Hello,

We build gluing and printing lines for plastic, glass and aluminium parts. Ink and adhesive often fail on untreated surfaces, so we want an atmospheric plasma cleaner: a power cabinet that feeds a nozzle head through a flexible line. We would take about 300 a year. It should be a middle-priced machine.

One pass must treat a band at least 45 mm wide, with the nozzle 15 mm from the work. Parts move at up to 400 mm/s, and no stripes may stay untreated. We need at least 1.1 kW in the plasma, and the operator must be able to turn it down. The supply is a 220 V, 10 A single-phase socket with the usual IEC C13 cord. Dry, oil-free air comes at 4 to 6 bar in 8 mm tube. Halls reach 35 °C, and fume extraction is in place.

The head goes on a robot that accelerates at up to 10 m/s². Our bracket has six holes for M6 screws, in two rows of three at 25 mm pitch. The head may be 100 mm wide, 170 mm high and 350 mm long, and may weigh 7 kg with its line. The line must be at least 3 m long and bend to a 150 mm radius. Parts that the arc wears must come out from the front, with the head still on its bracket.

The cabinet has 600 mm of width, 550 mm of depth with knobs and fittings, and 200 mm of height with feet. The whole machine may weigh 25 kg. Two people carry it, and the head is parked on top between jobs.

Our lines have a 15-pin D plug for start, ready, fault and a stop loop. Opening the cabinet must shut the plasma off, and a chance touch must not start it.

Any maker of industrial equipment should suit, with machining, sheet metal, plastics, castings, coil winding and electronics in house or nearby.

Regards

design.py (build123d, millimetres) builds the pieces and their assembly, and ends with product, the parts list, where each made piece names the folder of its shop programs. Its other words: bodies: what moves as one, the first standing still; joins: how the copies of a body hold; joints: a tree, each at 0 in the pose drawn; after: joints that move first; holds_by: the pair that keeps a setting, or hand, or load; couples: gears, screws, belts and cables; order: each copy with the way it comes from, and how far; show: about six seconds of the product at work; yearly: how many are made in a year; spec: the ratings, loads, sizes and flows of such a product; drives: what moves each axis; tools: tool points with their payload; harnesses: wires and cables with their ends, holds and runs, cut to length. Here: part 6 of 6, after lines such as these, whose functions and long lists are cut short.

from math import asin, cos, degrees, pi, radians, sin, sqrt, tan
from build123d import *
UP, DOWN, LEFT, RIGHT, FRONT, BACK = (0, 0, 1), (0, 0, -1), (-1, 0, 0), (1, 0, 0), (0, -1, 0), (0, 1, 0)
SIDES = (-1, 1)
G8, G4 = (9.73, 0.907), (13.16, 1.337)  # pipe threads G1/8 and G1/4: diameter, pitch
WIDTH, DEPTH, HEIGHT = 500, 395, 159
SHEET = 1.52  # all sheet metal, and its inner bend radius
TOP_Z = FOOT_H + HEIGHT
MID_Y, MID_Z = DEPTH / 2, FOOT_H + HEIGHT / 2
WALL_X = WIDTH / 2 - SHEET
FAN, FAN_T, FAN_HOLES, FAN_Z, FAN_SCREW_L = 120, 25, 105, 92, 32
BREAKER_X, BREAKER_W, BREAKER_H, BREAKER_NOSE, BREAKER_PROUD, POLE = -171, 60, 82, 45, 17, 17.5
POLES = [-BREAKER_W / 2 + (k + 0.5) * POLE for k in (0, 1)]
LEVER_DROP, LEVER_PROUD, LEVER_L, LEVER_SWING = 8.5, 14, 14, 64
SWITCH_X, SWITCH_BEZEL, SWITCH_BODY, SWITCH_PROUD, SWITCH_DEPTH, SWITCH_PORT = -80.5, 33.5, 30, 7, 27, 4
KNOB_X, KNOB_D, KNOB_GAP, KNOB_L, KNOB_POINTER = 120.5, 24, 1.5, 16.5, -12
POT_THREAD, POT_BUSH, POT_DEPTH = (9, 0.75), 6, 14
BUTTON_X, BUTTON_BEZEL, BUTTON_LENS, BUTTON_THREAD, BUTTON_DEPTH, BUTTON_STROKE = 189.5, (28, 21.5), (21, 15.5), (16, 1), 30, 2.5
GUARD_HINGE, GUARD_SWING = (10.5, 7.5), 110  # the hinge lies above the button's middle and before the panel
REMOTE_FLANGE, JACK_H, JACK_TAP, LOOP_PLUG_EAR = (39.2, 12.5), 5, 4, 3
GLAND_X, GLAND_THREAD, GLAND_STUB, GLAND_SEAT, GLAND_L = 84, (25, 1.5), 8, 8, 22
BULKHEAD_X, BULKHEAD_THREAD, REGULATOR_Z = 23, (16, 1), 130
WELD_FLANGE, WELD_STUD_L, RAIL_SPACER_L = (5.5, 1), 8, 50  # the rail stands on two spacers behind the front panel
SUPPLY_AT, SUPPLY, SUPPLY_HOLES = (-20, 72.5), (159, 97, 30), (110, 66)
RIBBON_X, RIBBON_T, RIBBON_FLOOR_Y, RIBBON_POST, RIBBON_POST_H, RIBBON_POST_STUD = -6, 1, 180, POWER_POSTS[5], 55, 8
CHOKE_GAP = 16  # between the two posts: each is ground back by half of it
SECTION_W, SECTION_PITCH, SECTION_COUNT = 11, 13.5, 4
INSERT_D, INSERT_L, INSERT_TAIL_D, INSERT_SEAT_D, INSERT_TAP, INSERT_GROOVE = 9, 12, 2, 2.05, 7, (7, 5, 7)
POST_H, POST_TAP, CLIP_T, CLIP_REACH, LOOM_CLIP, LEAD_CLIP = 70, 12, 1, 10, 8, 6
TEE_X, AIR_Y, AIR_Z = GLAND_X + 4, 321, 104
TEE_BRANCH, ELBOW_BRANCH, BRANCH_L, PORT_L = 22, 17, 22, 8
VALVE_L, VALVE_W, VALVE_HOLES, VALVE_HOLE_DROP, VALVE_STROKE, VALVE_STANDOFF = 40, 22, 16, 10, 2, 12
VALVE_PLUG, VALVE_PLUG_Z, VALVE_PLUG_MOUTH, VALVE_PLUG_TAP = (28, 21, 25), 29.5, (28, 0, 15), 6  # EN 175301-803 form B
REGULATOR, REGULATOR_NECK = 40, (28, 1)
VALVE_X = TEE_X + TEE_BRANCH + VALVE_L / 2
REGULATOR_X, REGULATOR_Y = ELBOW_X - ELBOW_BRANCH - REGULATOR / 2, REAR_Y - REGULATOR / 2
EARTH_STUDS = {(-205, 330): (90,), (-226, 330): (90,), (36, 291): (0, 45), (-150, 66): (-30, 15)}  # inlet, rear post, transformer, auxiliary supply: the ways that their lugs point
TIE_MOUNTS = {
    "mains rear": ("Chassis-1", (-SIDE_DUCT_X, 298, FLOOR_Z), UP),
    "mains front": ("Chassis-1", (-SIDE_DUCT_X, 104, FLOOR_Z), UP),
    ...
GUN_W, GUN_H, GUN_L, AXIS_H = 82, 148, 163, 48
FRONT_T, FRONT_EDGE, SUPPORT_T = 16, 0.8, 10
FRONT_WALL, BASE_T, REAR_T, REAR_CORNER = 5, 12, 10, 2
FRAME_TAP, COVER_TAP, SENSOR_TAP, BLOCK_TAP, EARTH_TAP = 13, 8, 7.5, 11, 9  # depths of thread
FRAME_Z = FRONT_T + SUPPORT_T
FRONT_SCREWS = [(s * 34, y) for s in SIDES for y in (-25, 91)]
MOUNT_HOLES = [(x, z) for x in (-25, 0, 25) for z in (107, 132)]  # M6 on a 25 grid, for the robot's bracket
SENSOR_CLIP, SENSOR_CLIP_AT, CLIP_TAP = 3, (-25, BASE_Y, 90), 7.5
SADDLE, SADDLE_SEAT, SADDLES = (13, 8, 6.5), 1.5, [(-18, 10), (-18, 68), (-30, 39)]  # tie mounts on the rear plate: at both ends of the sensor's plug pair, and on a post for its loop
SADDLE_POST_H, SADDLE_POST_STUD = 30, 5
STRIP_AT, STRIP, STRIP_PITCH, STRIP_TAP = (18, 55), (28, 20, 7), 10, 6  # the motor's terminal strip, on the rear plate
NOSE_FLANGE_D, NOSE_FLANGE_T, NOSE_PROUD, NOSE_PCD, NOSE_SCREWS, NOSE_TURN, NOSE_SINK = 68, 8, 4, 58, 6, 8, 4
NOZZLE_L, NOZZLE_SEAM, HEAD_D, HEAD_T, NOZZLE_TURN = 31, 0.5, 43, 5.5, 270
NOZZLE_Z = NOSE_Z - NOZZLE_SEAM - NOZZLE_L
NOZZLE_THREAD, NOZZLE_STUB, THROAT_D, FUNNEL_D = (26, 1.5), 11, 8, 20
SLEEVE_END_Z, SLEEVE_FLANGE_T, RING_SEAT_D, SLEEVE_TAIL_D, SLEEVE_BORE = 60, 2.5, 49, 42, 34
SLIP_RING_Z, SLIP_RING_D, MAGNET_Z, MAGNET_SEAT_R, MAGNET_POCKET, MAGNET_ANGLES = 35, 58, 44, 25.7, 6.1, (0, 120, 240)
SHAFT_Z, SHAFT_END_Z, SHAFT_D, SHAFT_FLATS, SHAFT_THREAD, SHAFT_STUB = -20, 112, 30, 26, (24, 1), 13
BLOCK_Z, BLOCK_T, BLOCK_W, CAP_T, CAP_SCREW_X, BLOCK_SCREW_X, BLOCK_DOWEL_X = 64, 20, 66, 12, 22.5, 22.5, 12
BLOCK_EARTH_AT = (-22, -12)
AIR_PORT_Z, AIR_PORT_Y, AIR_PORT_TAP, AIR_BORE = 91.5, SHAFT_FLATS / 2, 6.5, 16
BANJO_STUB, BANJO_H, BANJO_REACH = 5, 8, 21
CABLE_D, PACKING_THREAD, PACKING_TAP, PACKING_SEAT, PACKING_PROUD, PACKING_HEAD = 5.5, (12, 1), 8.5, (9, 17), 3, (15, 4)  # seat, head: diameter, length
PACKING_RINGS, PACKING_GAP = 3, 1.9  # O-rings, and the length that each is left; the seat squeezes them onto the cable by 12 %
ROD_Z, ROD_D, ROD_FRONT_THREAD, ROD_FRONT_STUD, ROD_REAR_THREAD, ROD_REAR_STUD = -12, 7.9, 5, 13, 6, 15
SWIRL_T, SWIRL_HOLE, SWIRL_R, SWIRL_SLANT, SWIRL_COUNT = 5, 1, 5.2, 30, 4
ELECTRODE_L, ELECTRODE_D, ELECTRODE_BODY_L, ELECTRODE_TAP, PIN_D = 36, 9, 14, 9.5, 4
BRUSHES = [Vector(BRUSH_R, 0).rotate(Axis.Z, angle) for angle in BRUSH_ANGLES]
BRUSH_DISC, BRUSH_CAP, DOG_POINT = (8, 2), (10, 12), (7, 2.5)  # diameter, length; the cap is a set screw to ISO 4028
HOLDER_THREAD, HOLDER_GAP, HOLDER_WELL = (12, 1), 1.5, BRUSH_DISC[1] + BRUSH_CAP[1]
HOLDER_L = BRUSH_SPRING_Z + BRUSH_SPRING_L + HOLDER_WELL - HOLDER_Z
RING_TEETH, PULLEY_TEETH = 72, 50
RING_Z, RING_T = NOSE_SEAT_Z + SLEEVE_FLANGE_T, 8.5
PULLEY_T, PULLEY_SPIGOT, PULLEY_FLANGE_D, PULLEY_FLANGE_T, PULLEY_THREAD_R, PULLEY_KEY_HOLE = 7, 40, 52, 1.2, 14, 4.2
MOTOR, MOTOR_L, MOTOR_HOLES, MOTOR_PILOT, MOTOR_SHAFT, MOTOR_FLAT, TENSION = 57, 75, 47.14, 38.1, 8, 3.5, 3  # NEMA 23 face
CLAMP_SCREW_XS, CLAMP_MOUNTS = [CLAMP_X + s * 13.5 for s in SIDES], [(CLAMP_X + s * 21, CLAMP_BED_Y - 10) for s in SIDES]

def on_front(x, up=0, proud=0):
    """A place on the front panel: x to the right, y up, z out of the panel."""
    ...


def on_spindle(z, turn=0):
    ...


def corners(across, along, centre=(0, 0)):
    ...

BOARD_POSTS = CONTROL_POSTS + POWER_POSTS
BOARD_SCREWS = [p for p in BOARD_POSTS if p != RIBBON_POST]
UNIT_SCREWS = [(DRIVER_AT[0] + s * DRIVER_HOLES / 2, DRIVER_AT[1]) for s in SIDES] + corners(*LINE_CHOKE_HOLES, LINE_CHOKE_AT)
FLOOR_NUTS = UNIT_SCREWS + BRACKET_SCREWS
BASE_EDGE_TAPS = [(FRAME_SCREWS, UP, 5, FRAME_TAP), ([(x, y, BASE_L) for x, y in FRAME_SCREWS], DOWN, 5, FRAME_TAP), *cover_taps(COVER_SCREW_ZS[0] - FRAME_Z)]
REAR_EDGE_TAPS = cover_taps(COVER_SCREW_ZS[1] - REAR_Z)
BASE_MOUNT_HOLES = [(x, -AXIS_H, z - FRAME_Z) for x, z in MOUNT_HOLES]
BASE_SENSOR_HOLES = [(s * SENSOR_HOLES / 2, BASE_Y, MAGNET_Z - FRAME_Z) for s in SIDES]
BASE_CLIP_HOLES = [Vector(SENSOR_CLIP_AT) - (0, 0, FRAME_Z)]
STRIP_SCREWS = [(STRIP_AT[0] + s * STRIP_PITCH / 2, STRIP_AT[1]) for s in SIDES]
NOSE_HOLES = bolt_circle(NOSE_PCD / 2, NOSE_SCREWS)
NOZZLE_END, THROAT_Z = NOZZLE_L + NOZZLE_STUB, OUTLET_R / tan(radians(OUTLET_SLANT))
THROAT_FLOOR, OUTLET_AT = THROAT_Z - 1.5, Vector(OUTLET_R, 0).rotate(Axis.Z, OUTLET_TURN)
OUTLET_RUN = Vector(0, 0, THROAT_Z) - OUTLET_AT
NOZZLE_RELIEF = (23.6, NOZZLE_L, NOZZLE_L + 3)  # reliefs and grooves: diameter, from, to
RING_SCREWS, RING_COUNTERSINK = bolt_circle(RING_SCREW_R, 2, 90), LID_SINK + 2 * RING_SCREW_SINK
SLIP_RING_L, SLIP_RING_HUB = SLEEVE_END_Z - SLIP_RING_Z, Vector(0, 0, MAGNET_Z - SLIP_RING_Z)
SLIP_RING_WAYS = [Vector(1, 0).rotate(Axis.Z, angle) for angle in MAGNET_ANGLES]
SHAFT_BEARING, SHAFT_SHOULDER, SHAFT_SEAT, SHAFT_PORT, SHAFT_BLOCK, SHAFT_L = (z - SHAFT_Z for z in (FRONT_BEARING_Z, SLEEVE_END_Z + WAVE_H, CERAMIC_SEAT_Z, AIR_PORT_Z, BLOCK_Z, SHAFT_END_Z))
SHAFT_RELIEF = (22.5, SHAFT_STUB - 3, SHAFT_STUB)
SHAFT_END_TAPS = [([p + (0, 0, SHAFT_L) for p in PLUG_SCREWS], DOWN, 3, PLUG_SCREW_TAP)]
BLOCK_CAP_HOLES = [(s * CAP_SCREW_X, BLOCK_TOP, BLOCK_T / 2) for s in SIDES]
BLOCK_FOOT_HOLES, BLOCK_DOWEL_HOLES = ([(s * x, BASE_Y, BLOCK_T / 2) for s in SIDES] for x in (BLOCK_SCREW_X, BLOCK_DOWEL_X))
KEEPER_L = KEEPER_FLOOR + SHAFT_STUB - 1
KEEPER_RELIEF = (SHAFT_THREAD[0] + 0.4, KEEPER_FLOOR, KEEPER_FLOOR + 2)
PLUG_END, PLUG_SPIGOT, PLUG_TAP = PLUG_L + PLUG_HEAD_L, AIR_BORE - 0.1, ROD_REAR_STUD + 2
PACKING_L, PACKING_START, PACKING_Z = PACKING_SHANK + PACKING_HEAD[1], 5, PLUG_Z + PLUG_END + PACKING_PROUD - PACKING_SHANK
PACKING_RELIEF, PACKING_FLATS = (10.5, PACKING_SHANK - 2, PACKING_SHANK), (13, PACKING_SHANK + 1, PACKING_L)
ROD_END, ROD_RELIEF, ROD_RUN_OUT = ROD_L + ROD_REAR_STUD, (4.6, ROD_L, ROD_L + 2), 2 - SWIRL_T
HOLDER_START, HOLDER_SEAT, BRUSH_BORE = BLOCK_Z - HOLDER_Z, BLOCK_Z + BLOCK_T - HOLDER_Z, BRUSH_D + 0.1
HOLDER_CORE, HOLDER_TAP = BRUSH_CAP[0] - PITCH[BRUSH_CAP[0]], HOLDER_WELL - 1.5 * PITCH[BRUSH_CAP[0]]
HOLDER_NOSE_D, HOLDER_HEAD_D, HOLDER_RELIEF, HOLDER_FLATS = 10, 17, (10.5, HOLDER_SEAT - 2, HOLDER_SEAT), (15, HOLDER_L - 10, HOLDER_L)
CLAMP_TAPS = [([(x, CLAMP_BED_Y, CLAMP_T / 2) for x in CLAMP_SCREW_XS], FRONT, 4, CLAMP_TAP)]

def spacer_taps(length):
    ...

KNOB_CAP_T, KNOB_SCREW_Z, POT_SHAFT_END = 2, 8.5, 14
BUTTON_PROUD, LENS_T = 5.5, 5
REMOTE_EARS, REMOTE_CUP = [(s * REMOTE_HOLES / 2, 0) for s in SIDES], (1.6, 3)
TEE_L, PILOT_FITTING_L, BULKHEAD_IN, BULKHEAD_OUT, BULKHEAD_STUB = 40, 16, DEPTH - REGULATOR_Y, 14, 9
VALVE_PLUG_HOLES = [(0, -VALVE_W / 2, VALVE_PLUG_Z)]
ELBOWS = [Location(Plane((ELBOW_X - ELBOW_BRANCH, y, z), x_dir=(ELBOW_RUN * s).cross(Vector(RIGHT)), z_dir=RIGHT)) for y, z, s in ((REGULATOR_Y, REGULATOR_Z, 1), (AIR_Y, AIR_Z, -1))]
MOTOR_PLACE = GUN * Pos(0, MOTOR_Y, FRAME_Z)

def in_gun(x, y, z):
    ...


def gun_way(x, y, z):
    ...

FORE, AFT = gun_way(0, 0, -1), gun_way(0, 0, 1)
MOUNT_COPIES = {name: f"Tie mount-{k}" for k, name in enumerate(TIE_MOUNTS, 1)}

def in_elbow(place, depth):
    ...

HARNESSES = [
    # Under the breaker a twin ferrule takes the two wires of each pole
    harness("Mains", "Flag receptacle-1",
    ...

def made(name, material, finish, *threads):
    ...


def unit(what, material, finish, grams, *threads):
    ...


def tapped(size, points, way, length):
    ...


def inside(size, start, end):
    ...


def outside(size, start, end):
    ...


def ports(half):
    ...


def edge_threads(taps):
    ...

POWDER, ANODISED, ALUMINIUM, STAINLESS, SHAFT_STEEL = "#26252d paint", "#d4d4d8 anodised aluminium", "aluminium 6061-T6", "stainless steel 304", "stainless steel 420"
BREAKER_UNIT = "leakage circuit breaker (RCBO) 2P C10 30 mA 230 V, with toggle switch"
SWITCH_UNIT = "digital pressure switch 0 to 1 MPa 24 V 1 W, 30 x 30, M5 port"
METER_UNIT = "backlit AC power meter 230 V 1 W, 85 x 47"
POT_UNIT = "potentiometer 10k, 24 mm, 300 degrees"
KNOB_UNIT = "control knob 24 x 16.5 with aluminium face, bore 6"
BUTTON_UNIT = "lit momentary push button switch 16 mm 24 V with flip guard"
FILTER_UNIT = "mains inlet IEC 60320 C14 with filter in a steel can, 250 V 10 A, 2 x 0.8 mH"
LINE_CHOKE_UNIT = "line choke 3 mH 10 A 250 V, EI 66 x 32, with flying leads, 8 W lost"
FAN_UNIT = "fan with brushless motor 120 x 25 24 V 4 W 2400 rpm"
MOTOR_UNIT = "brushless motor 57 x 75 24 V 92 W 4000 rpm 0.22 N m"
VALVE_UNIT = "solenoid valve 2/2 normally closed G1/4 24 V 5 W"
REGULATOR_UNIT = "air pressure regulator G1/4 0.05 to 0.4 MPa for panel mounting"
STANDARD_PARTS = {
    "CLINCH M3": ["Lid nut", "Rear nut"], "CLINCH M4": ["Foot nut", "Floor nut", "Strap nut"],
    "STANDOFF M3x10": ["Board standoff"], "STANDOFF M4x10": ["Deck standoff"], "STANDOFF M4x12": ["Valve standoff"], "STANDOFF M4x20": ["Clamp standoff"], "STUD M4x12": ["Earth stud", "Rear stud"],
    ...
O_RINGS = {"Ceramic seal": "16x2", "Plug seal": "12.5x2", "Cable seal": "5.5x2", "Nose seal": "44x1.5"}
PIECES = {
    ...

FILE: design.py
    **made("Primary wrap", "insulation winding", "#e8dfc0 plastic"),
    **made("Choke wrap", "insulation winding", "#e8dfc0 plastic"),
    **made("Resin jacket", "cast epoxy", "#8c2f1f plastic"),
    **made("Coil terminal", "brass C360", "brass", inside(4, 0, INSERT_TAP)),
    **made("Front plate", ALUMINIUM, ANODISED),
    **made("Support plate", ALUMINIUM, ANODISED, tapped(4, FRONT_SCREWS, UP, SUPPORT_T)),
    **made("Gun base", ALUMINIUM, ANODISED, edge_threads(BASE_EDGE_TAPS), tapped(3, BASE_SENSOR_HOLES, FRONT, SENSOR_TAP), tapped(4, BASE_CLIP_HOLES, FRONT, CLIP_TAP),
           tapped(6, BASE_MOUNT_HOLES, BACK, BASE_T)),
    **made("Rear plate", ALUMINIUM, ANODISED, inside(GLAND_THREAD, 0, REAR_T), edge_threads(REAR_EDGE_TAPS), tapped(3, STRIP_SCREWS + SADDLES, UP, STRIP_TAP), tapped(4, CLAMP_MOUNTS, UP, REAR_T)),
    **made("Gun cover", "aluminium 5052-H32", ANODISED),
    **made("Nozzle", STAINLESS, "stainless steel", outside(NOZZLE_THREAD, NOZZLE_RELIEF[2], NOZZLE_END)),
    **made("Nose", ALUMINIUM, "aluminium"),
    **made("Barrel", STAINLESS, "stainless steel", inside(NOZZLE_THREAD, 0, NOZZLE_STUB)),
    **made("Rotor sleeve", STAINLESS, "stainless steel"),
    **made("Driven ring", ALUMINIUM, "aluminium", tapped(4, NOSE_HOLES, UP, RING_T), tapped(3, RING_SCREWS, UP, RING_T)),
    **made("Motor pulley", ALUMINIUM, "aluminium", tapped(4, [(0, MOTOR_FLAT, 0)], BACK, PULLEY_THREAD_R - MOTOR_FLAT)),
    **made("Pulley flange", ALUMINIUM, "aluminium"),
    **made("Slip ring", "brass C360", "brass", *[tapped(4, [SLIP_RING_HUB - way * SLIP_RING_D / 2], way, (SLIP_RING_D - SLEEVE_TAIL_D) / 2) for way in SLIP_RING_WAYS]),
    **made("Fixed shaft", SHAFT_STEEL, "stainless steel", outside(SHAFT_THREAD, 0, SHAFT_RELIEF[1]), edge_threads(SHAFT_END_TAPS),
           tapped(G8, [(0, AIR_PORT_Y, SHAFT_PORT)], FRONT, AIR_PORT_TAP)),
    **made("Shaft block", ALUMINIUM, "aluminium", tapped(HOLDER_THREAD, BRUSHES, UP, BLOCK_T), tapped(5, BLOCK_CAP_HOLES, FRONT, BLOCK_TAP),
           tapped(5, BLOCK_FOOT_HOLES, BACK, BLOCK_TAP), tapped(4, [(*BLOCK_EARTH_AT, BLOCK_T)], DOWN, EARTH_TAP)),
    **made("Shaft cap", ALUMINIUM, "aluminium"),
    **made("Ceramic tube", "ceramic Al2O3", "white ceramic"),
    **made("Retaining sleeve", "brass C360", "brass", inside(SHAFT_THREAD, KEEPER_RELIEF[2], KEEPER_L)),
    **made("Insulator plug", "PEEK", "#c2b08c plastic", inside(ROD_REAR_THREAD, 0, PLUG_TAP), inside(PACKING_THREAD, PLUG_END - PACKING_TAP, PLUG_END)),
    **made("Packing screw", "PEEK", "#c2b08c plastic", outside(PACKING_THREAD, PACKING_START, PACKING_RELIEF[1])),
    **made("Conductor rod", "brass C360", "brass", outside(ROD_FRONT_THREAD, -ROD_FRONT_STUD, ROD_RUN_OUT), outside(ROD_REAR_THREAD, ROD_RELIEF[2], ROD_END)),
    **made("Swirl ring", "brass C360", "brass"),
    **made("Electrode", "copper CuCr1Zr", "copper", inside(ROD_FRONT_THREAD, 0, ELECTRODE_TAP)),
    **made("Brush holder", "brass C360", "brass", outside(HOLDER_THREAD, HOLDER_START, HOLDER_RELIEF[1]), inside(BRUSH_CAP[0], HOLDER_L - HOLDER_TAP, HOLDER_L)),
    **made("Brush spring", STAINLESS, "stainless steel"),
    **made("Clamp bed", ALUMINIUM, "aluminium", edge_threads(CLAMP_TAPS)),
    **made("Clamp bar", "G10 laminate", "#c9c27a plastic"),
    **made("Clamp cap", "G10 laminate", "#c9c27a plastic"),

    **{name: {"bought": size, **({"finish": "stainless steel"} if size.startswith(("ISO4762", "ISO7380")) else {})} for size, names in STANDARD_PARTS.items() for name in names},
    **{name: {"bought": f"ORING {size}", "material": "rubber FKM"} for name, size in O_RINGS.items()},  # FKM bears the ozone and the heat
    "Foot": unit("rubber foot 30 x 18", "rubber", "black rubber", 11),
    "Head strap": unit("webbing strap 25 x 1.5 with quick-release buckle and two eyelets", "PA6", "black plastic", 25),
    "Fan screw": unit("truss head screw M4 x 32, cross recess", "stainless steel", "stainless steel", 4, outside(4, -FAN_SCREW_L, 0)),
    "Fan frame": unit(FAN_UNIT, "PBT-GF30", "black plastic", 110),
    "Fan rotor": unit(FAN_UNIT, "PBT-GF30", "black plastic", 60),
    "Fan guard": unit("wire finger guard for a 120 fan", "steel", "chrome", 32),
    "Breaker": unit(BREAKER_UNIT, "PA6 V0", "white plastic", 330),
    "Breaker lever": unit(BREAKER_UNIT, "PA6 V0", "#27338c plastic", 6),
    "Breaker test key": unit(BREAKER_UNIT, "PA6 V0", "#f2d020 plastic", 0.2),
    "Breaker reset key": unit(BREAKER_UNIT, "PA6 V0", "grey plastic", 0.2),
    "Pressure switch": unit(SWITCH_UNIT, "PBT-GF30", "#efebe6 plastic", 36, tapped(5, [(0, SWITCH_PORT, -SWITCH_DEPTH)], UP, 6)),
    "Pressure display": unit(SWITCH_UNIT, "acrylic", "#1c2290 plastic", 1),
    "Mode key": unit(SWITCH_UNIT, "ABS", "#b4d4f0 plastic", 0.02),
    "Step key": unit(SWITCH_UNIT, "ABS", "#b8b8c0 plastic", 0.02),
    "Switch clip": unit("panel mounting clip for a 30 x 30 case", "acetal (POM)", "black plastic", 4),
    "Power meter": unit(METER_UNIT, "ABS V0", "#2c2b33 plastic", 70),
    "Meter display": unit(METER_UNIT, "acrylic", "#2a9cf0 plastic", 4),
    "Potentiometer": unit(POT_UNIT, "steel", "zinc steel", 22, outside(POT_THREAD, -SHEET, POT_BUSH)),
    "Potentiometer shaft": unit(POT_UNIT, "brass", "brass", 5),
    "Potentiometer nut": unit("panel nut M9 x 0.75", "brass", "chrome", 1, inside(POT_THREAD, 0, 2.2)),
    "Power knob": unit(KNOB_UNIT, "ABS", "black plastic", 6, tapped(3, [(-3, 0, KNOB_SCREW_Z)], LEFT, 8)),
    "Knob cap": unit(KNOB_UNIT, "aluminium", "chrome", 2),
    "Start switch": unit(BUTTON_UNIT, "PA6 V0", "black plastic", 9, outside(BUTTON_THREAD, -12, 0)),
    "Start button": unit(BUTTON_UNIT, "PC", "#1fe070 plastic", 2),
    "Button guard": unit(BUTTON_UNIT, "PC", "clear", 1),
    "Button nut": unit("panel nut M16 x 1", "PA6", "black plastic", 1, inside(BUTTON_THREAD, 0, 4)),
    "Mains inlet": unit(FILTER_UNIT, "PA6 V0", "black plastic", 14),
    "Remote socket": unit("D-sub socket DB15, solder cups, tapped flange", "steel", "zinc steel", 9, tapped(3, REMOTE_EARS, DOWN, 5)),
    "Jack screw": unit("D-sub jack screw M3 x 6", "brass", "chrome", 0.9, outside(3, -6, 0), inside(3, JACK_H - JACK_TAP, JACK_H)),
    "Loop plug": unit("D-sub plug DB15 with closed hood", "ABS V0", "grey plastic", 18),
    "Flag receptacle": unit("fully insulated flag receptacle 6.3 x 0.8 for 1.5 to 2.5 mm2", "PA6 V0", "#3a6fd8 plastic", 1.2),
    "Earth washer": unit("serrated lock washer DIN 6798 A 4.3", "spring steel", "zinc steel", 0.13),
    "Terminal boot": unit("silicone terminal boot 18, right angle, 20 kV", "silicone", "#b5321e rubber", 6),
    "Cable post": unit("hexagon spacer M4 x 70, nylon", "PA6", "white plastic", 3.5, edge_threads(spacer_taps(POST_H))),
    "Rail spacer": unit("hexagon spacer M4 x 50, steel", "steel", "zinc steel", 14, edge_threads(spacer_taps(RAIL_SPACER_L))),
    "Weld stud": unit("weld stud ISO 13918 PT M4 x 8", "steel", "copper", 0.9, outside(4, WELD_FLANGE[1], WELD_STUD_L)),
    "Loom clip": unit("nylon P-clip 8", "PA6", "white plastic", 0.6),
    "Lead clip": unit("nylon P-clip 6", "PA6", "white plastic", 0.5),
    "Sensor clip": unit("nylon P-clip 3", "PA6", "white plastic", 0.4),
    "Tie mount": unit("self-adhesive cable tie mount 19 x 19, four-way", "PA6", "white plastic", 0.9),
    "Tie saddle": unit("screw-on cable tie saddle 13 x 8 for M3", "PA6", "white plastic", 0.5),
    "Saddle post": unit("hexagon spacer M3 x 30, male and female, nylon", "PA6", "white plastic", 1, outside(3, -SADDLE_POST_STUD, 0), inside(3, SADDLE_POST_H - POST_TAP, SADDLE_POST_H)),
    "Ribbon clip": unit("latching flat cable clip for 14 to 16 ways, self-adhesive, with a hole for M3", "PA6", "white plastic", 2),
    "Ribbon post": unit("hexagon spacer M3 x 55, male and female, nylon", "PA6", "white plastic", 2, outside(3, -RIBBON_POST_STUD, 0), inside(3, RIBBON_POST_H - POST_TAP, RIBBON_POST_H)),
    "Terminal strip": unit("screw terminal strip, 3 poles at 10, 2.5 mm2", "PA6 V0", "white plastic", 10),
    "Post lug": unit("ring terminal M5 for 2.5 to 6 mm2", "copper", "zinc steel", 1.5),
    "Earth lug": unit("ring terminal M4 for 2.5 to 6 mm2", "copper", "zinc steel", 1.3),
    "Coil lug": unit("ring terminal M4 for 2.5 to 6 mm2", "copper", "zinc steel", 1.3),
    "Rail": unit("top-hat DIN rail TS 35 x 7.5 x 94", "steel", "zinc steel", 34),
    "Lid interlock": unit("snap-action interlock switch V3, 5 A, with roller lever and flying leads", "PBT-GF30", "black plastic", 7),
    "Mains filter": unit(FILTER_UNIT, "steel", "zinc steel", 55),
    "Filter bush": unit(FILTER_UNIT, "PA6 V0", "black plastic", 0.3),
    "Filter tab": unit(FILTER_UNIT, "brass", "zinc steel", 0.3),
    "Line choke core": unit(LINE_CHOKE_UNIT, "steel", "blackened steel", 750),
    "Line choke coil": unit(LINE_CHOKE_UNIT, "copper winding", "copper", 200),
    "Motor driver": unit("sensorless brushless motor driver 24 V 8 A, with pluggable terminals", "aluminium", "black paint", 180),
    "Auxiliary supply": unit("enclosed power supply 230 V to 24 V 6.5 A, 159 x 97 x 30", "aluminium", "aluminium", 480, tapped(3, corners(*SUPPLY_HOLES), UP, 6)),
    "Supply cover": unit("snap-on terminal cover for the enclosed power supply", "PC", "clear", 3),
    "Cross duct": unit("self-adhesive slotted wiring duct 25 x 40 x 360", "PVC", "grey plastic", 33),
    "Side duct": unit("self-adhesive slotted wiring duct 25 x 40 x 160", "PVC", "grey plastic", 15),
    "Cross duct cover": unit("snap-on cover for wiring duct 25 x 360", "PVC", "grey plastic", 19),
    "Side duct cover": unit("snap-on cover for wiring duct 25 x 160", "PVC", "grey plastic", 8),
    "Insulating pad": unit("alumina thermal pad TO-247 22 x 27 x 1", "ceramic Al2O3", "white ceramic", 2.2),
    "Transistor": unit("IGBT 600 V 40 A TO-247, 15 W lost", "epoxy", "black plastic", 6),
    "Rectifier": unit("bridge rectifier 1000 V 25 A GBJ, 12 W lost", "epoxy", "black plastic", 7),
    "Thermostat": unit("bimetal thermostat switch 75 C with M4 stud and flying leads", "brass", "brass", 8, outside(4, -6, 0)),
    "Transformer core": unit("ferrite core half EC90", "ferrite MnZn", "dark grey plastic", 350),
    "Choke core": unit(f"ferrite core half EC90, post ground back {CHOKE_GAP / 2:g}", "ferrite MnZn", "dark grey plastic", 323),
    "Air inlet": unit("push-in bulkhead elbow for 8 tube", "brass", "chrome", 36, outside(BULKHEAD_THREAD, -SHEET, BULKHEAD_STUB)),
    "Air inlet nut": unit("bulkhead nut M16 x 1", "brass", "chrome", 5, inside(BULKHEAD_THREAD, 0, 5)),
    "Inlet elbow": unit("push-in swivel elbow G1/4 for 8 tube", "PBT-GF30", "black plastic", 20, outside(G4, -PORT_L, 0)),
    "Air banjo": unit("push-in banjo fitting G1/8 for 6 tube", "brass", "chrome", 28, outside(G8, -BANJO_STUB, 0)),
    "Tee": unit("push-in run tee G1/4 for 6 and 4 tube", "PBT-GF30", "black plastic", 22, outside(G4, -PORT_L, 0)),
    "Pilot fitting": unit("push-in fitting M5 for 4 tube", "brass", "chrome", 6, outside(5, -4, 0)),
    "Regulator fitting": unit("push-in fitting G1/4 for 8 tube", "brass", "chrome", 20, outside(G4, -PORT_L, 0)),
    "Regulator": unit(REGULATOR_UNIT, "aluminium", "light grey paint", 170, ports(REGULATOR / 2), outside(REGULATOR_NECK, REGULATOR / 2, REGULATOR / 2 + 11)),
    "Regulator knob": unit(REGULATOR_UNIT, "acetal (POM)", "black plastic", 10),
    "Regulator nut": unit("panel nut M28 x 1", "acetal (POM)", "black plastic", 3, inside(REGULATOR_NECK, 0, 6)),
    "Valve body": unit(VALVE_UNIT, "aluminium", "dark grey paint", 130, ports(VALVE_L / 2), tapped(3, VALVE_PLUG_HOLES, BACK, VALVE_PLUG_TAP)),
    "Valve plug": unit("cable plug EN 175301-803 form B", "PA6-GF30", "black plastic", 15),
    "Valve plunger": unit(VALVE_UNIT, "stainless steel", "stainless steel", 11),
    "Conduit gland": unit("conduit gland M25 x 1.5 with inner sleeve and crimp ferrule for 19 conduit", "brass", "chrome", 70, outside(GLAND_THREAD, -GLAND_STUB, 0)),
    "Gland nut": unit("gland lock nut M25 x 1.5", "brass", "chrome", 10, inside(GLAND_THREAD, 0, 4)),
    "Conduit": {**unit("corrugated stainless conduit hose 15 x 19 x 3500, strip 0.3", "stainless steel", "stainless steel", 850), "flexible": True},
    "Clamp spacer": unit("round spacer 4.3 x 8 x 10, brass", "brass", "chrome", 3),
    "Conduit boot": unit("heat-shrink sleeve 25 x 65", "rubber", "black rubber", 4),
    "Circlip": {**unit("circlip DIN 471 25 x 1.2", "spring steel", "blackened steel", 1.9), "flexible": True},
    "Contact pin": unit("gold-plated plug contact 3 mm with spring lamella and solder cup", "brass", "brass", 1.1),
    "Wave washer": {**unit("wave spring washer 25.5 x 31 x 0.3, 2.6 high when free", "spring steel", "blackened steel", 0.6), "flexible": True},
    "Rotor seal": {**unit("rotary shaft seal 25 x 40 x 7 with PTFE lip, for dry running", "PTFE", "dark grey plastic", 12), "flexible": True},
    "Earthing brush": unit("copper-graphite brush 6 x 16 with pigtail", "graphite", "dark grey plastic", 2),
    "Brush disc": unit("solder disc 8 x 2 for a brush's pigtail", "brass", "brass", 0.85),
    "Brush cap": unit("set screw with dog point ISO 4028 M10 x 12", "stainless steel", "stainless steel", 5, outside(BRUSH_CAP[0], DOG_POINT[1] - BRUSH_CAP[1], 0)),
    "Speed sensor": unit("Hall speed sensor 24 V, flat flange case", "PBT-GF30", "black plastic", 4),
    "Motor case": unit(MOTOR_UNIT, "steel", "black paint", 765, tapped(4, corners(MOTOR_HOLES, MOTOR_HOLES), UP, 8)),
    "Motor shaft": unit(MOTOR_UNIT, "steel", "steel", 35),
    "Belt": unit("toothed belt HTD 312-3M-6", "rubber CR", "black rubber", 5),
}


# ======== Order of assembly

def copies(name, last, first=1):
    return [f"{name}-{k}" for k in range(first, last + 1)]


def put(names, way=None, travel=30, **how):
    return {"put": [names] if isinstance(names, str) else names, **({"from": tuple(way), "travel": travel} if way else {}), **how}


def group(name, *steps):
    return {"group": name, "steps": list(steps)}


def stick(host, way):
    """The tie mounts on one face."""
    return put([MOUNT_COPIES[name] for name, (on, _, facing) in TIE_MOUNTS.items() if (on, facing) == (host, way)], way)


def bond(stud, *lugs, way=UP):
    """Lugs, lock washer and nut on an earth stud."""
    return [put(name, way, 15) for name in (*[f"Earth lug-{k}" for k in lugs], f"Earth washer-{stud}", f"Earth nut-{stud}")]


SIDE_WAYS = [gun_way(s, 0, 0) for s in SIDES]
RADIAL_WAYS = [gun_way(*way) for way in SLIP_RING_WAYS]
ORDER = [
    put("Chassis-1"),
    put(copies("Lid nut", 6), DOWN, 10), put(copies("Rear nut", 6), FRONT, 10), put(copies("Foot nut", 4), UP, 10), put(copies("Floor nut", len(FLOOR_NUTS)), DOWN, 10),
    put(copies("Board standoff", len(BOARD_POSTS)) + copies("Deck standoff", 4) + copies("Earth stud", len(EARTH_STUDS)), DOWN, 15),
    group("front", put("Lid ledge-1"), put("Lid nut-7", DOWN), put("Front panel-1", FRONT), put(copies("Weld stud", 2), BACK)),
    put("@front", FRONT),
    put(copies("Foot", 4), DOWN), put(copies("Foot washer", 4), DOWN), put(copies("Foot screw", 4), DOWN),
    put("Handle-1", LEFT), put(copies("Handle screw", 2), RIGHT), put("Handle-2", RIGHT), put(copies("Handle screw", 4, 3), LEFT),
    put(["Fan frame-1", "Fan rotor-1"], RIGHT), put(copies("Fan screw", 4), LEFT, 40), put("Fan guard-1", RIGHT), put(copies("Fan nut", 4), RIGHT),
    put(["Fan frame-2", "Fan rotor-2"], LEFT), put(copies("Fan screw", 8, 5), RIGHT, 40), put("Fan guard-2", LEFT), put(copies("Fan nut", 8, 5), LEFT), put("Rating plate-1", LEFT),
    *[stick("Chassis-1", way) for way in (UP, RIGHT, LEFT)], stick("Front panel-1", BACK), put("Ribbon clip-1", UP),

    put(["Pressure switch-1", "Pressure display-1", "Mode key-1", *copies("Step key", 2)], FRONT, 40), put("Switch clip-1", BACK, 40), put("Pilot fitting-1", BACK),
    put(["Power meter-1", "Meter display-1"], FRONT),
    put(["Potentiometer-1", "Potentiometer shaft-1"], BACK), put("Potentiometer nut-1", FRONT), put(["Power knob-1", "Knob cap-1"], FRONT),
    put("Knob screw-1", (-cos(radians(KNOB_POINTER)), 0, -sin(radians(KNOB_POINTER))), 15),
    put(["Start switch-1", "Start button-1", "Button guard-1"], FRONT, 40), put("Button nut-1", BACK, 40),
    put("Motor driver-1", UP, 100), put(["Line choke core-1", "Line choke coil-1"], UP, 100), put(copies("Unit screw", len(UNIT_SCREWS)), UP),
    put("Auxiliary supply-1", path=[(0, 25, 0), (0, 0, 170)]), put(copies("Supply screw", 4), DOWN, 15), *bond(4, 5, 6),
    group("bracket", put("Rail bracket-1"), put("Lid interlock-1", BACK), put(copies("Interlock screw", 2), BACK), put(copies("Interlock washer", 2), FRONT), put(copies("Interlock nut", 2), FRONT),
          stick("Rail bracket-1", BACK)),
    group("rail", put("Rail-1"), put(["Breaker-1", "Breaker lever-1", "Breaker test key-1", "Breaker reset key-1"], FRONT)),  # the mains loom is clamped in the breaker here
    put(copies("Rail spacer", 2), BACK), put("@rail", path=[(0, 52, 0), (0, 0, 130)]), put("@bracket", BACK), put(copies("Rail screw", 2), BACK),

    group("inverter", put("Heat sink-1"), put(copies("Insulating pad", 4), BACK), put([*copies("Transistor", 4), "Rectifier-1"], BACK), put(copies("Chip screw", 5), BACK),
          put("Thermostat-1", BACK), put("Power board-1", DOWN)),
    put("@inverter", UP, 170), put(copies("Sink screw", 3), DOWN, 15), put("Control board-1", path=[(0, 0, 5), (0, 18, 0), (0, 0, 160)]), put(copies("Board screw", len(BOARD_SCREWS)), UP),
    group("secondary", put("Secondary bobbin-1"), put(copies("Coil terminal", 2), LEFT), *[put(name, in_place="wound") for name in copies("Secondary section", SECTION_COUNT)],
          put("Resin jacket-1", in_place="poured"), put("Coil lug-1", LEFT), put("Coil screw-1", LEFT)),
    group("primary", put("Primary bobbin-1"), put("Primary winding-1", in_place="wound"), put("Primary wrap-1", in_place="wound")),
    group("choke coil", put("Choke bobbin-1"), put("Choke winding-1", in_place="wound"), put("Choke wrap-1", in_place="wound")),

    group("coils", put("Coil deck-1"), put(["Transformer core-1", "Choke core-1"], UP), put("@primary", UP, 50), put("@secondary", UP, 80), put("@choke coil", UP, 40),
          put(["Transformer core-2", "Choke core-2"], UP, 50), put(copies("Core pad", 2), UP), put(copies("Transformer yoke", 2), UP),
          put(copies("Transformer tie", 4), UP, 120), put(copies("Deck nut", 4), DOWN), put(copies("Yoke nut", 4), UP), *[stick(name, UP) for name in copies("Transformer yoke", 2)],
          put(copies("Cable post", 3), UP), put(copies("Cable post screw", 3), DOWN)),
    put("@coils", UP, 160), put(copies("Deck screw", 4), UP),
    put("Ribbon post-1", UP), put("Ribbon clip-2", UP), put("Ribbon clip screw-1", UP),
    group("air unit", put("Air bracket-1"), put(copies("Valve standoff", 2), FRONT), stick("Air bracket-1", BACK), put(["Valve body-1", "Valve plunger-1"], BACK), put(copies("Valve screw", 2), BACK, 40),
          put("Inlet elbow-2", RIGHT), put("Tee-1", LEFT), put("Valve plug-1", FRONT), put("Valve plug screw-1", FRONT, 40)),
    put("@air unit", UP, 160), put(copies("Bracket screw", 2), UP),
    put(["Cross duct-1", *copies("Side duct", 2)], UP, 160),

    group("regulator", put(["Regulator-1", "Regulator knob-1"]), put("Regulator fitting-1", LEFT), put("Inlet elbow-1", RIGHT)),
    group("rear", put("Lid ledge-2"), put("Lid nut-8", DOWN), put("Rear panel-1", BACK), put(["Mains inlet-1", "Mains filter-1", *copies("Filter bush", 2), *copies("Filter tab", 3)], BACK, 70),
          put([*copies("Clamp standoff", 2), *copies("Rear stud", 2), "Conduit gland-1"], BACK, 40), put(["Remote socket-1", "Air inlet-1"], FRONT),
          put("Gland nut-1", FRONT, 40), put("Clamp bed-1", FRONT), put(copies("Panel bed screw", 2), FRONT), put("Clamp bar-1", FRONT), put("Clamp cap-1", FRONT), put(copies("Clamp screw", 2), path=[(0, 0, 25.5), (0, -60, 0)]),
          put("@regulator", FRONT, 50), put([*copies("Socket screw", 2), *copies("Jack screw", 2), "Air inlet nut-1", "Regulator nut-1"], BACK, 40),
          put(copies("Socket nut", 2), FRONT, 40), stick("Rear panel-1", FRONT),
          put("Post lug-1", FRONT), put("Post lug-2", FRONT), put("Earth post-1", FRONT), put("Post nut-1", BACK), put("Post washer-1", BACK), put("Post nut-2", BACK)),
    put("@rear", BACK, 40), *[put(f"Rear stud nut-{k}", path=[(0, -20, 0), (-s * 16, 0, 0), (0, 0, 80)]) for k, s in enumerate(SIDES, 1)], put(copies("Rear screw", 6), BACK), put("Loop plug-1", BACK), put(copies("Loop plug screw", 2), BACK),
    put("Earth lug-1", path=[(0, 0, 15), (0, -25, 0)]), *bond(1), *bond(2, 2), *bond(3, 3, 4), put(copies("Flag receptacle", 3), FRONT, 15),
    put("Coil lug-2", LEFT, 10), put("Coil screw-2", LEFT, 10), put("Terminal boot-1", LEFT, 16),  # the gun's high-voltage cable, with a hexagon key
    *[put(name, UP) for pair in zip([*copies("Loom clip", 2), "Lead clip-1"], copies("Clip screw", 3)) for name in pair],  # each clip is folded round its lines first
    put(["Cross duct cover-1", *copies("Side duct cover", 2)], UP, 10),
    put("Supply cover-1", path=[(0, 0, 30), (0, 25, 0), (0, 0, 130)]),
    group("roof", put("Lid-1"), put(copies("Strap nut", 2), DOWN, 10)),
    group("lid", put("Lid stiffener-1"), put("Earth stud-5", UP), put("@roof", UP), *bond(5, 7, way=DOWN)),
    put("@lid", UP), put(copies("Lid screw", 8), UP),

    group("electrode", put("Conductor rod-1"), put("Swirl ring-1", FORE), put("Electrode-1", FORE), put("Insulator plug-1", AFT), put("Plug seal-1", FORE, 170)),
    group("base", put("Gun base-1"), put(copies("Frame dowel", 2), FORE), put(copies("Block dowel", 2), UP), put(["Speed sensor-1", "Sensor clip-1"], UP),
          put([*copies("Sensor screw", 2), "Sensor clip screw-1"], UP)),
    group("shaft", put("Fixed shaft-1"), put("Wave washer-1", FORE, 90), put("Ceramic seal-1", FORE, 120),
          put("@electrode", AFT, 170), put(copies("Plug screw", 2), AFT), put("Air banjo-1", UP), put("Shaft block-1", DOWN, 40), put("Shaft cap-1", UP), put(copies("Cap screw", 2), UP),
          put("Brush holder-1", AFT, 70), put("Brush holder-2", AFT, 70), put("@base", DOWN), put(copies("Block screw", 2), DOWN)),
    group("pulley", put("Motor pulley-1"), put("Pulley flange-1", FORE), put("Pulley flange-2", AFT)),
    group("rotor", put("Rotor sleeve-1"), put(["Front bearing inner ring-1", "Front bearing outer ring-1"], FORE), put(["Rear bearing inner ring-1", "Rear bearing outer ring-1"], AFT),
          put("Driven ring-1", AFT, 60), put(copies("Ring screw", 2), FORE)),
    *[group(f"brush {k}", put(f"Earthing brush-{k}"), put(f"Brush spring-{k}", AFT), put(f"Brush disc-{k}", AFT)) for k in (1, 2)],  # the pigtail is soldered to its disc at the bench
    group("nose", put("Nose-1"), put("Barrel-1", AFT, 100)),
    group("back", put("Rear plate-1"), put(["Terminal strip-1", "Saddle post-1"], FORE), put(copies("Tie saddle", 3), FORE), put(copies("Strip screw", 2) + copies("Saddle screw", 3), FORE),
          put("Conduit gland-2", AFT),  # the plate is turned onto the gland, which is crimped to the conduit
          put(copies("Clamp spacer", 2), FORE), put("Clamp bed-2", FORE), put(copies("Gun bed screw", 2), FORE)),
    group("cover", put("Gun cover-1"), put("Gun cover-2", SIDE_WAYS[0])),
    group("gun", put("Support plate-1"), put("@rotor", FORE, 60), put("Slip ring-1", AFT),
          *[put(f"Speed magnet-{k}", way, 8) for k, way in enumerate(RADIAL_WAYS, 1)], *[put(f"Slip ring screw-{k}", -Vector(way), 12) for k, way in enumerate(RADIAL_WAYS, 1)],
          put("@shaft", AFT, 120), put(copies("Frame screw", 2), FORE), put("Circlip-1", FORE, 60), put("Rotor seal-1", FORE, 60),
          put("@brush 1", AFT, 70), put("@brush 2", AFT, 70), put(copies("Brush cap", 2), AFT, 40),
          put(["Motor case-1", "Motor shaft-1"], AFT, 100), put(copies("Motor screw", 4), FORE), put("@pulley", FORE), put("Pulley screw-1", UP), put("Belt-1", in_place="threaded"),
          put("Ceramic tube-1", FORE, 140), put("Retaining sleeve-1", FORE, 50), put("Front plate-1", FORE, 80), put(copies("Front screw", 4), FORE),
          put("Nose seal-1", FORE, 70), put("@nose", FORE, 70), put(copies("Nose screw", NOSE_SCREWS), FORE), put("Nozzle-1", FORE),
          *[put(name, AFT) for name in copies("Cable seal", PACKING_RINGS)], put("Packing screw-1", AFT),
          put("Contact pin-1", AFT, 80), put("@back", AFT, 80), put(copies("Frame screw", 4, 3), AFT),  # the high-voltage cable slides home as the rear plate comes on
          put("Earth lug-8", AFT, 20), put("Earth screw-1", AFT, 20),
          put("Clamp bar-2", SIDE_WAYS[1], 60), put("Clamp cap-2", SIDE_WAYS[1], 60), put(copies("Clamp screw", 4, 3), path=[(0, 0, 26), gun_way(60, 0, 0)]),
          put("@cover", UP, 150), put(copies("Cover screw", 2), SIDE_WAYS[0]), put(copies("Cover screw", 4, 3), SIDE_WAYS[1])),
    put("@gun", UP), put("Head strap-1", UP, 160), put(copies("Strap screw", 2), UP),
    put("Conduit-1", in_place="threaded"), put("Conduit boot-1", along="Conduit-1"),  # boot and glands go on it at the bench, before its lines are drawn in
]

MOTOR_RPM, MOTOR_TORQUE = 4000, 0.22
BELT_RATIO = RING_TEETH / PULLEY_TEETH
CLINCHED = {"Chassis-1": copies("Lid nut", 6) + copies("Rear nut", 6) + copies("Foot nut", 4) + copies("Floor nut", len(FLOOR_NUTS))
            + copies("Board standoff", len(BOARD_POSTS)) + copies("Deck standoff", 4) + copies("Earth stud", len(EARTH_STUDS)),
            "Lid-1": copies("Strap nut", 2), "Lid ledge-1": ["Lid nut-7"], "Lid ledge-2": ["Lid nut-8"], "Lid stiffener-1": ["Earth stud-5"], "Air bracket-1": copies("Valve standoff", 2), "Rear panel-1": copies("Clamp standoff", 2) + copies("Rear stud", 2)}
OUTLET = (on_spindle(NOZZLE_Z, NOZZLE_TURN) * Pos(OUTLET_AT + OUTLET_RUN / THROAT_Z)).position

product = {
    "name": "Atmospheric plasma cleaner with rotary nozzle",
    "yearly": 300,
    "pieces": PIECES,
    "bodies": {
        "frame": ["Chassis-1"],
        "spindle": ["Nozzle-1", "Nose-1", "Nose seal-1", "Barrel-1", "Rotor sleeve-1", "Rotor seal-1", "Driven ring-1", "Slip ring-1", "Front bearing outer ring-1", "Rear bearing outer ring-1",
                    *copies("Nose screw", NOSE_SCREWS), *copies("Ring screw", 2), *copies("Speed magnet", 3), *copies("Slip ring screw", 3)],
        "motor rotor": ["Motor shaft-1", "Motor pulley-1", "Pulley screw-1", *copies("Pulley flange", 2)],
        "intake rotor": ["Fan rotor-1"],
        "exhaust rotor": ["Fan rotor-2"],
        "plunger": ["Valve plunger-1"],
        "toggle": ["Breaker lever-1"],
        "knob": ["Potentiometer shaft-1", "Power knob-1", "Knob cap-1", "Knob screw-1"],
        "button": ["Start button-1"],
        "flap": ["Button guard-1"],
        "regulator knob": ["Regulator knob-1"],
    },
    "joins": [
        ["Front panel-1", "Chassis-1", "weld"], ["Gun cover-1", "Gun cover-2", "weld"],  # TIG, ground flush
        ["Lid ledge-1", "Front panel-1", "weld"], ["Lid ledge-2", "Rear panel-1", "weld"], ["Lid stiffener-1", "Lid-1", "weld"],  # spot welds
        *[[name, "Front panel-1", "weld"] for name in copies("Weld stud", 2)],  # by capacitor discharge, which leaves the face unmarked
        *[[name, sheet, "press"] for sheet, names in CLINCHED.items() for name in names],
        ["Switch clip-1", "Pressure switch-1", "clamp"], ["Power meter-1", "Front panel-1", "snap"], ["Breaker-1", "Rail-1", "snap"],
        *[[flag, blade, "press"] for flag, blade in zip(copies("Flag receptacle", 3), copies("Filter tab", 3))],  # spring contacts, pushed on
        ["Terminal boot-1", "Resin jacket-1", "press"],  # stretched over the tower's taper
        *[[name, "Chassis-1", "glue"] for name in ("Rating plate-1", "Cross duct-1", *copies("Side duct", 2), "Ribbon clip-1")],
        *[[MOUNT_COPIES[name], host, "glue"] for name, (host, _, _) in TIE_MOUNTS.items()],  # acrylic foam tape, on degreased faces
        ["Supply cover-1", "Auxiliary supply-1", "snap"], ["Cross duct cover-1", "Cross duct-1", "snap"], *[[cover, duct, "snap"] for cover, duct in zip(copies("Side duct cover", 2), copies("Side duct", 2))],
        *[[name, "Power board-1", "solder"] for name in (*copies("Transistor", 4), "Rectifier-1")],
        # varnish and resin
        ["Primary winding-1", "Primary bobbin-1", "glue"], ["Choke winding-1", "Choke bobbin-1", "glue"], *[[name, "Secondary bobbin-1", "glue"] for name in copies("Secondary section", SECTION_COUNT)],
        ["Primary wrap-1", "Primary winding-1", "glue"], ["Choke wrap-1", "Choke winding-1", "glue"], *[[name, "Secondary bobbin-1", "glue"] for name in copies("Coil terminal", 2)],
        ["Primary bobbin-1", "Transformer core-1", "glue"], ["Resin jacket-1", "Transformer core-1", "glue"], ["Choke bobbin-1", "Choke core-1", "glue"],
        ["Transformer core-2", "Transformer core-1", "glue"], ["Choke core-2", "Choke core-1", "glue"], ["Transformer core-1", "Coil deck-1", "glue"], ["Choke core-1", "Coil deck-1", "glue"],
        *[[pad, yoke, "glue"] for pad, yoke in zip(copies("Core pad", 2), copies("Transformer yoke", 2))],
        *[["Resin jacket-1", name, "overmould"] for name in ("Secondary bobbin-1", *copies("Secondary section", SECTION_COUNT), *copies("Coil terminal", 2))],
        *[[name, "Gun base-1", "press"] for name in copies("Frame dowel", 2) + copies("Block dowel", 2)],
        ["Barrel-1", "Nose-1", "press"], *[[name, "Motor pulley-1", "press"] for name in copies("Pulley flange", 2)],
        *[[name, "Rotor sleeve-1", "press"] for name in ("Front bearing outer ring-1", "Rear bearing outer ring-1", "Rotor seal-1")],
        ["Contact pin-1", "Conductor rod-1", "press"],  # a spring contact, pushed in; with packing screw and strain relief slack, the cable pulls out
        ["Conductor rod-1", "Insulator plug-1", "glue"],  # epoxy in the thread, so that the rod stays when the electrode is unscrewed
        *[[name, "Slip ring-1", "glue"] for name in copies("Speed magnet", 3)],
        *[[name, "Conduit-1", "crimp"] for name in copies("Conduit gland", 2)], ["Conduit boot-1", "Conduit-1", "glue"],  # the sleeve is lined with adhesive
        ["Gun base-1", "Lid-1", "rests"],
    ],
    "joints": [
        {"name": "nozzle", "type": "hinge", "on": "frame", "moves": "spindle", "at": in_gun(0, 0, FRAME_Z), "axis": FORE},  # this way round, each start tightens the nozzle's thread
        {"name": "motor", "type": "hinge", "on": "frame", "moves": "motor rotor", "at": MOTOR_PLACE.position, "axis": FORE},
        {"name": "intake fan", "type": "hinge", "on": "frame", "moves": "intake rotor", "at": (FAN_T / 2 - WALL_X, MID_Y, FAN_Z), "axis": RIGHT},
        {"name": "exhaust fan", "type": "hinge", "on": "frame", "moves": "exhaust rotor", "at": (WALL_X - FAN_T / 2, MID_Y, FAN_Z), "axis": RIGHT},
        {"name": "air valve", "type": "slide", "on": "frame", "moves": "plunger", "at": (VALVE_X, AIR_Y, AIR_Z + 20), "axis": UP, "range": [0, VALVE_STROKE]},
        {"name": "breaker", "type": "hinge", "on": "frame", "moves": "toggle", "at": on_front(BREAKER_X + POLES[0], -LEVER_DROP, LEVER_PROUD).position, "axis": LEFT, "range": [0, LEVER_SWING],
         "holds_by": ["Breaker lever-1", "Breaker-1"]},
        {"name": "power", "type": "hinge", "on": "frame", "moves": "knob", "at": on_front(KNOB_X).position, "axis": BACK, "range": [KNOB_POINTER - 240, KNOB_POINTER + 60],
         "holds_by": ["Potentiometer shaft-1", "Potentiometer-1"]},
        {"name": "guard", "type": "hinge", "on": "frame", "moves": "flap", "at": on_front(BUTTON_X, *GUARD_HINGE).position, "axis": LEFT, "range": [0, GUARD_SWING], "holds_by": "hand"},
        {"name": "start", "type": "slide", "on": "frame", "moves": "button", "at": on_front(BUTTON_X, proud=BUTTON_PROUD).position, "axis": BACK, "range": [0, BUTTON_STROKE],
         "after": {"guard": GUARD_SWING}, "holds_by": ["Start button-1", "Start switch-1"]},  # it springs back
        {"name": "pressure", "type": "hinge", "on": "frame", "moves": "regulator knob", "at": (REGULATOR_X, REGULATOR_Y + REGULATOR, REGULATOR_Z), "axis": FRONT,
         "holds_by": ["Regulator knob-1", "Regulator-1"]},
    ],
    "couples": [{"follows": "motor", "drive": "nozzle", "between": ["Motor pulley-1", "Driven ring-1"], "belt": "Belt-1"}],
    "drives": [
        {"joint": "nozzle", "by": ["Motor case-1", "Motor shaft-1"], "rated": round(0.95 * MOTOR_TORQUE * BELT_RATIO, 2), "peak": 0.5, "speed": round(6 * MOTOR_RPM / BELT_RATIO), "brake": False},
        {"joint": "intake fan", "by": ["Fan frame-1", "Fan rotor-1"], "rated": 0.008, "peak": 0.015, "speed": 14400, "brake": False},
        {"joint": "exhaust fan", "by": ["Fan frame-2", "Fan rotor-2"], "rated": 0.008, "peak": 0.015, "speed": 14400, "brake": False},
        {"joint": "air valve", "by": ["Valve body-1", "Valve plunger-1"], "rated": 8, "peak": 12, "speed": 100, "brake": False},
    ],
    "tools": [{"on": "Nozzle-1", "at": OUTLET, "payload_kg": 0.3}],
    "harnesses": HARNESSES,
    "order": ORDER,
    "show": [
        {"move": {"breaker": LEVER_SWING}, "seconds": 0.6},
        {"move": {"power": -120, "intake fan": 720, "exhaust fan": 720}, "seconds": 0.7},
        {"move": {"power": 30, "guard": GUARD_SWING, "intake fan": 1440, "exhaust fan": 1440}, "seconds": 0.7},
        {"move": {"start": BUTTON_STROKE, "air valve": VALVE_STROKE, "intake fan": 1800, "exhaust fan": 1800}, "seconds": 0.3},
        {"move": {"start": 0, "guard": 0, "nozzle": 240, "intake fan": 2520, "exhaust fan": 2520}, "seconds": 0.7},
        {"move": {"nozzle": 1800, "intake fan": 5760, "exhaust fan": 5760}, "seconds": 3.2, "steady": True},
    ],
    "spec": {
        "size": [None, None, TOP_Z + GUN_H + SHEET],  # over the strap
        "grams": 20500,  # cabinet 15 kg, gun with conduit 5.5 kg
        "volts": 220, "watts": 1300, "rpm": round(MOTOR_RPM / BELT_RATIO), "bar": 6,  # the watts are the arc's; the mains give about 1,550, at 9.4 A
        "meets": ["air plasma"],
        "wetted": ["Nozzle-1", "Barrel-1", "Electrode-1", "Ceramic tube-1"],
        "mates": [["Gun base-1", "table holes M6", in_gun(0, -AXIS_H, MOUNT_HOLES[0][1]), DOWN],
                  ["Air inlet-1", "push-in 8", (BULKHEAD_X, DEPTH + BULKHEAD_OUT, REGULATOR_Z), BACK],
                  ["Mains inlet-1", "IEC 60320 C14"], ["Remote socket-1", "DB15"]],
        "loads": [{"on": name, "newtons": 150, "way": UP} for name in copies("Handle", 2)] + [{"in": "Fixed shaft-1", "bar": 3}],
        "flows": [{"of": "air", "bar": 6, "in": in_elbow(ELBOWS[1], 3), "out": (TEE_X, AIR_Y + BRANCH_L - 3, AIR_Z), "open": {"air valve": VALVE_STROKE}, "shut": {"air valve": 0}, "bore": 2},
                  {"of": "air", "bar": 3, "in": in_gun(0, AIR_PORT_Y + BANJO_H, AIR_PORT_Z + BANJO_REACH - 3), "out": OUTLET, "bore": SWIRL_HOLE}],
    },
}
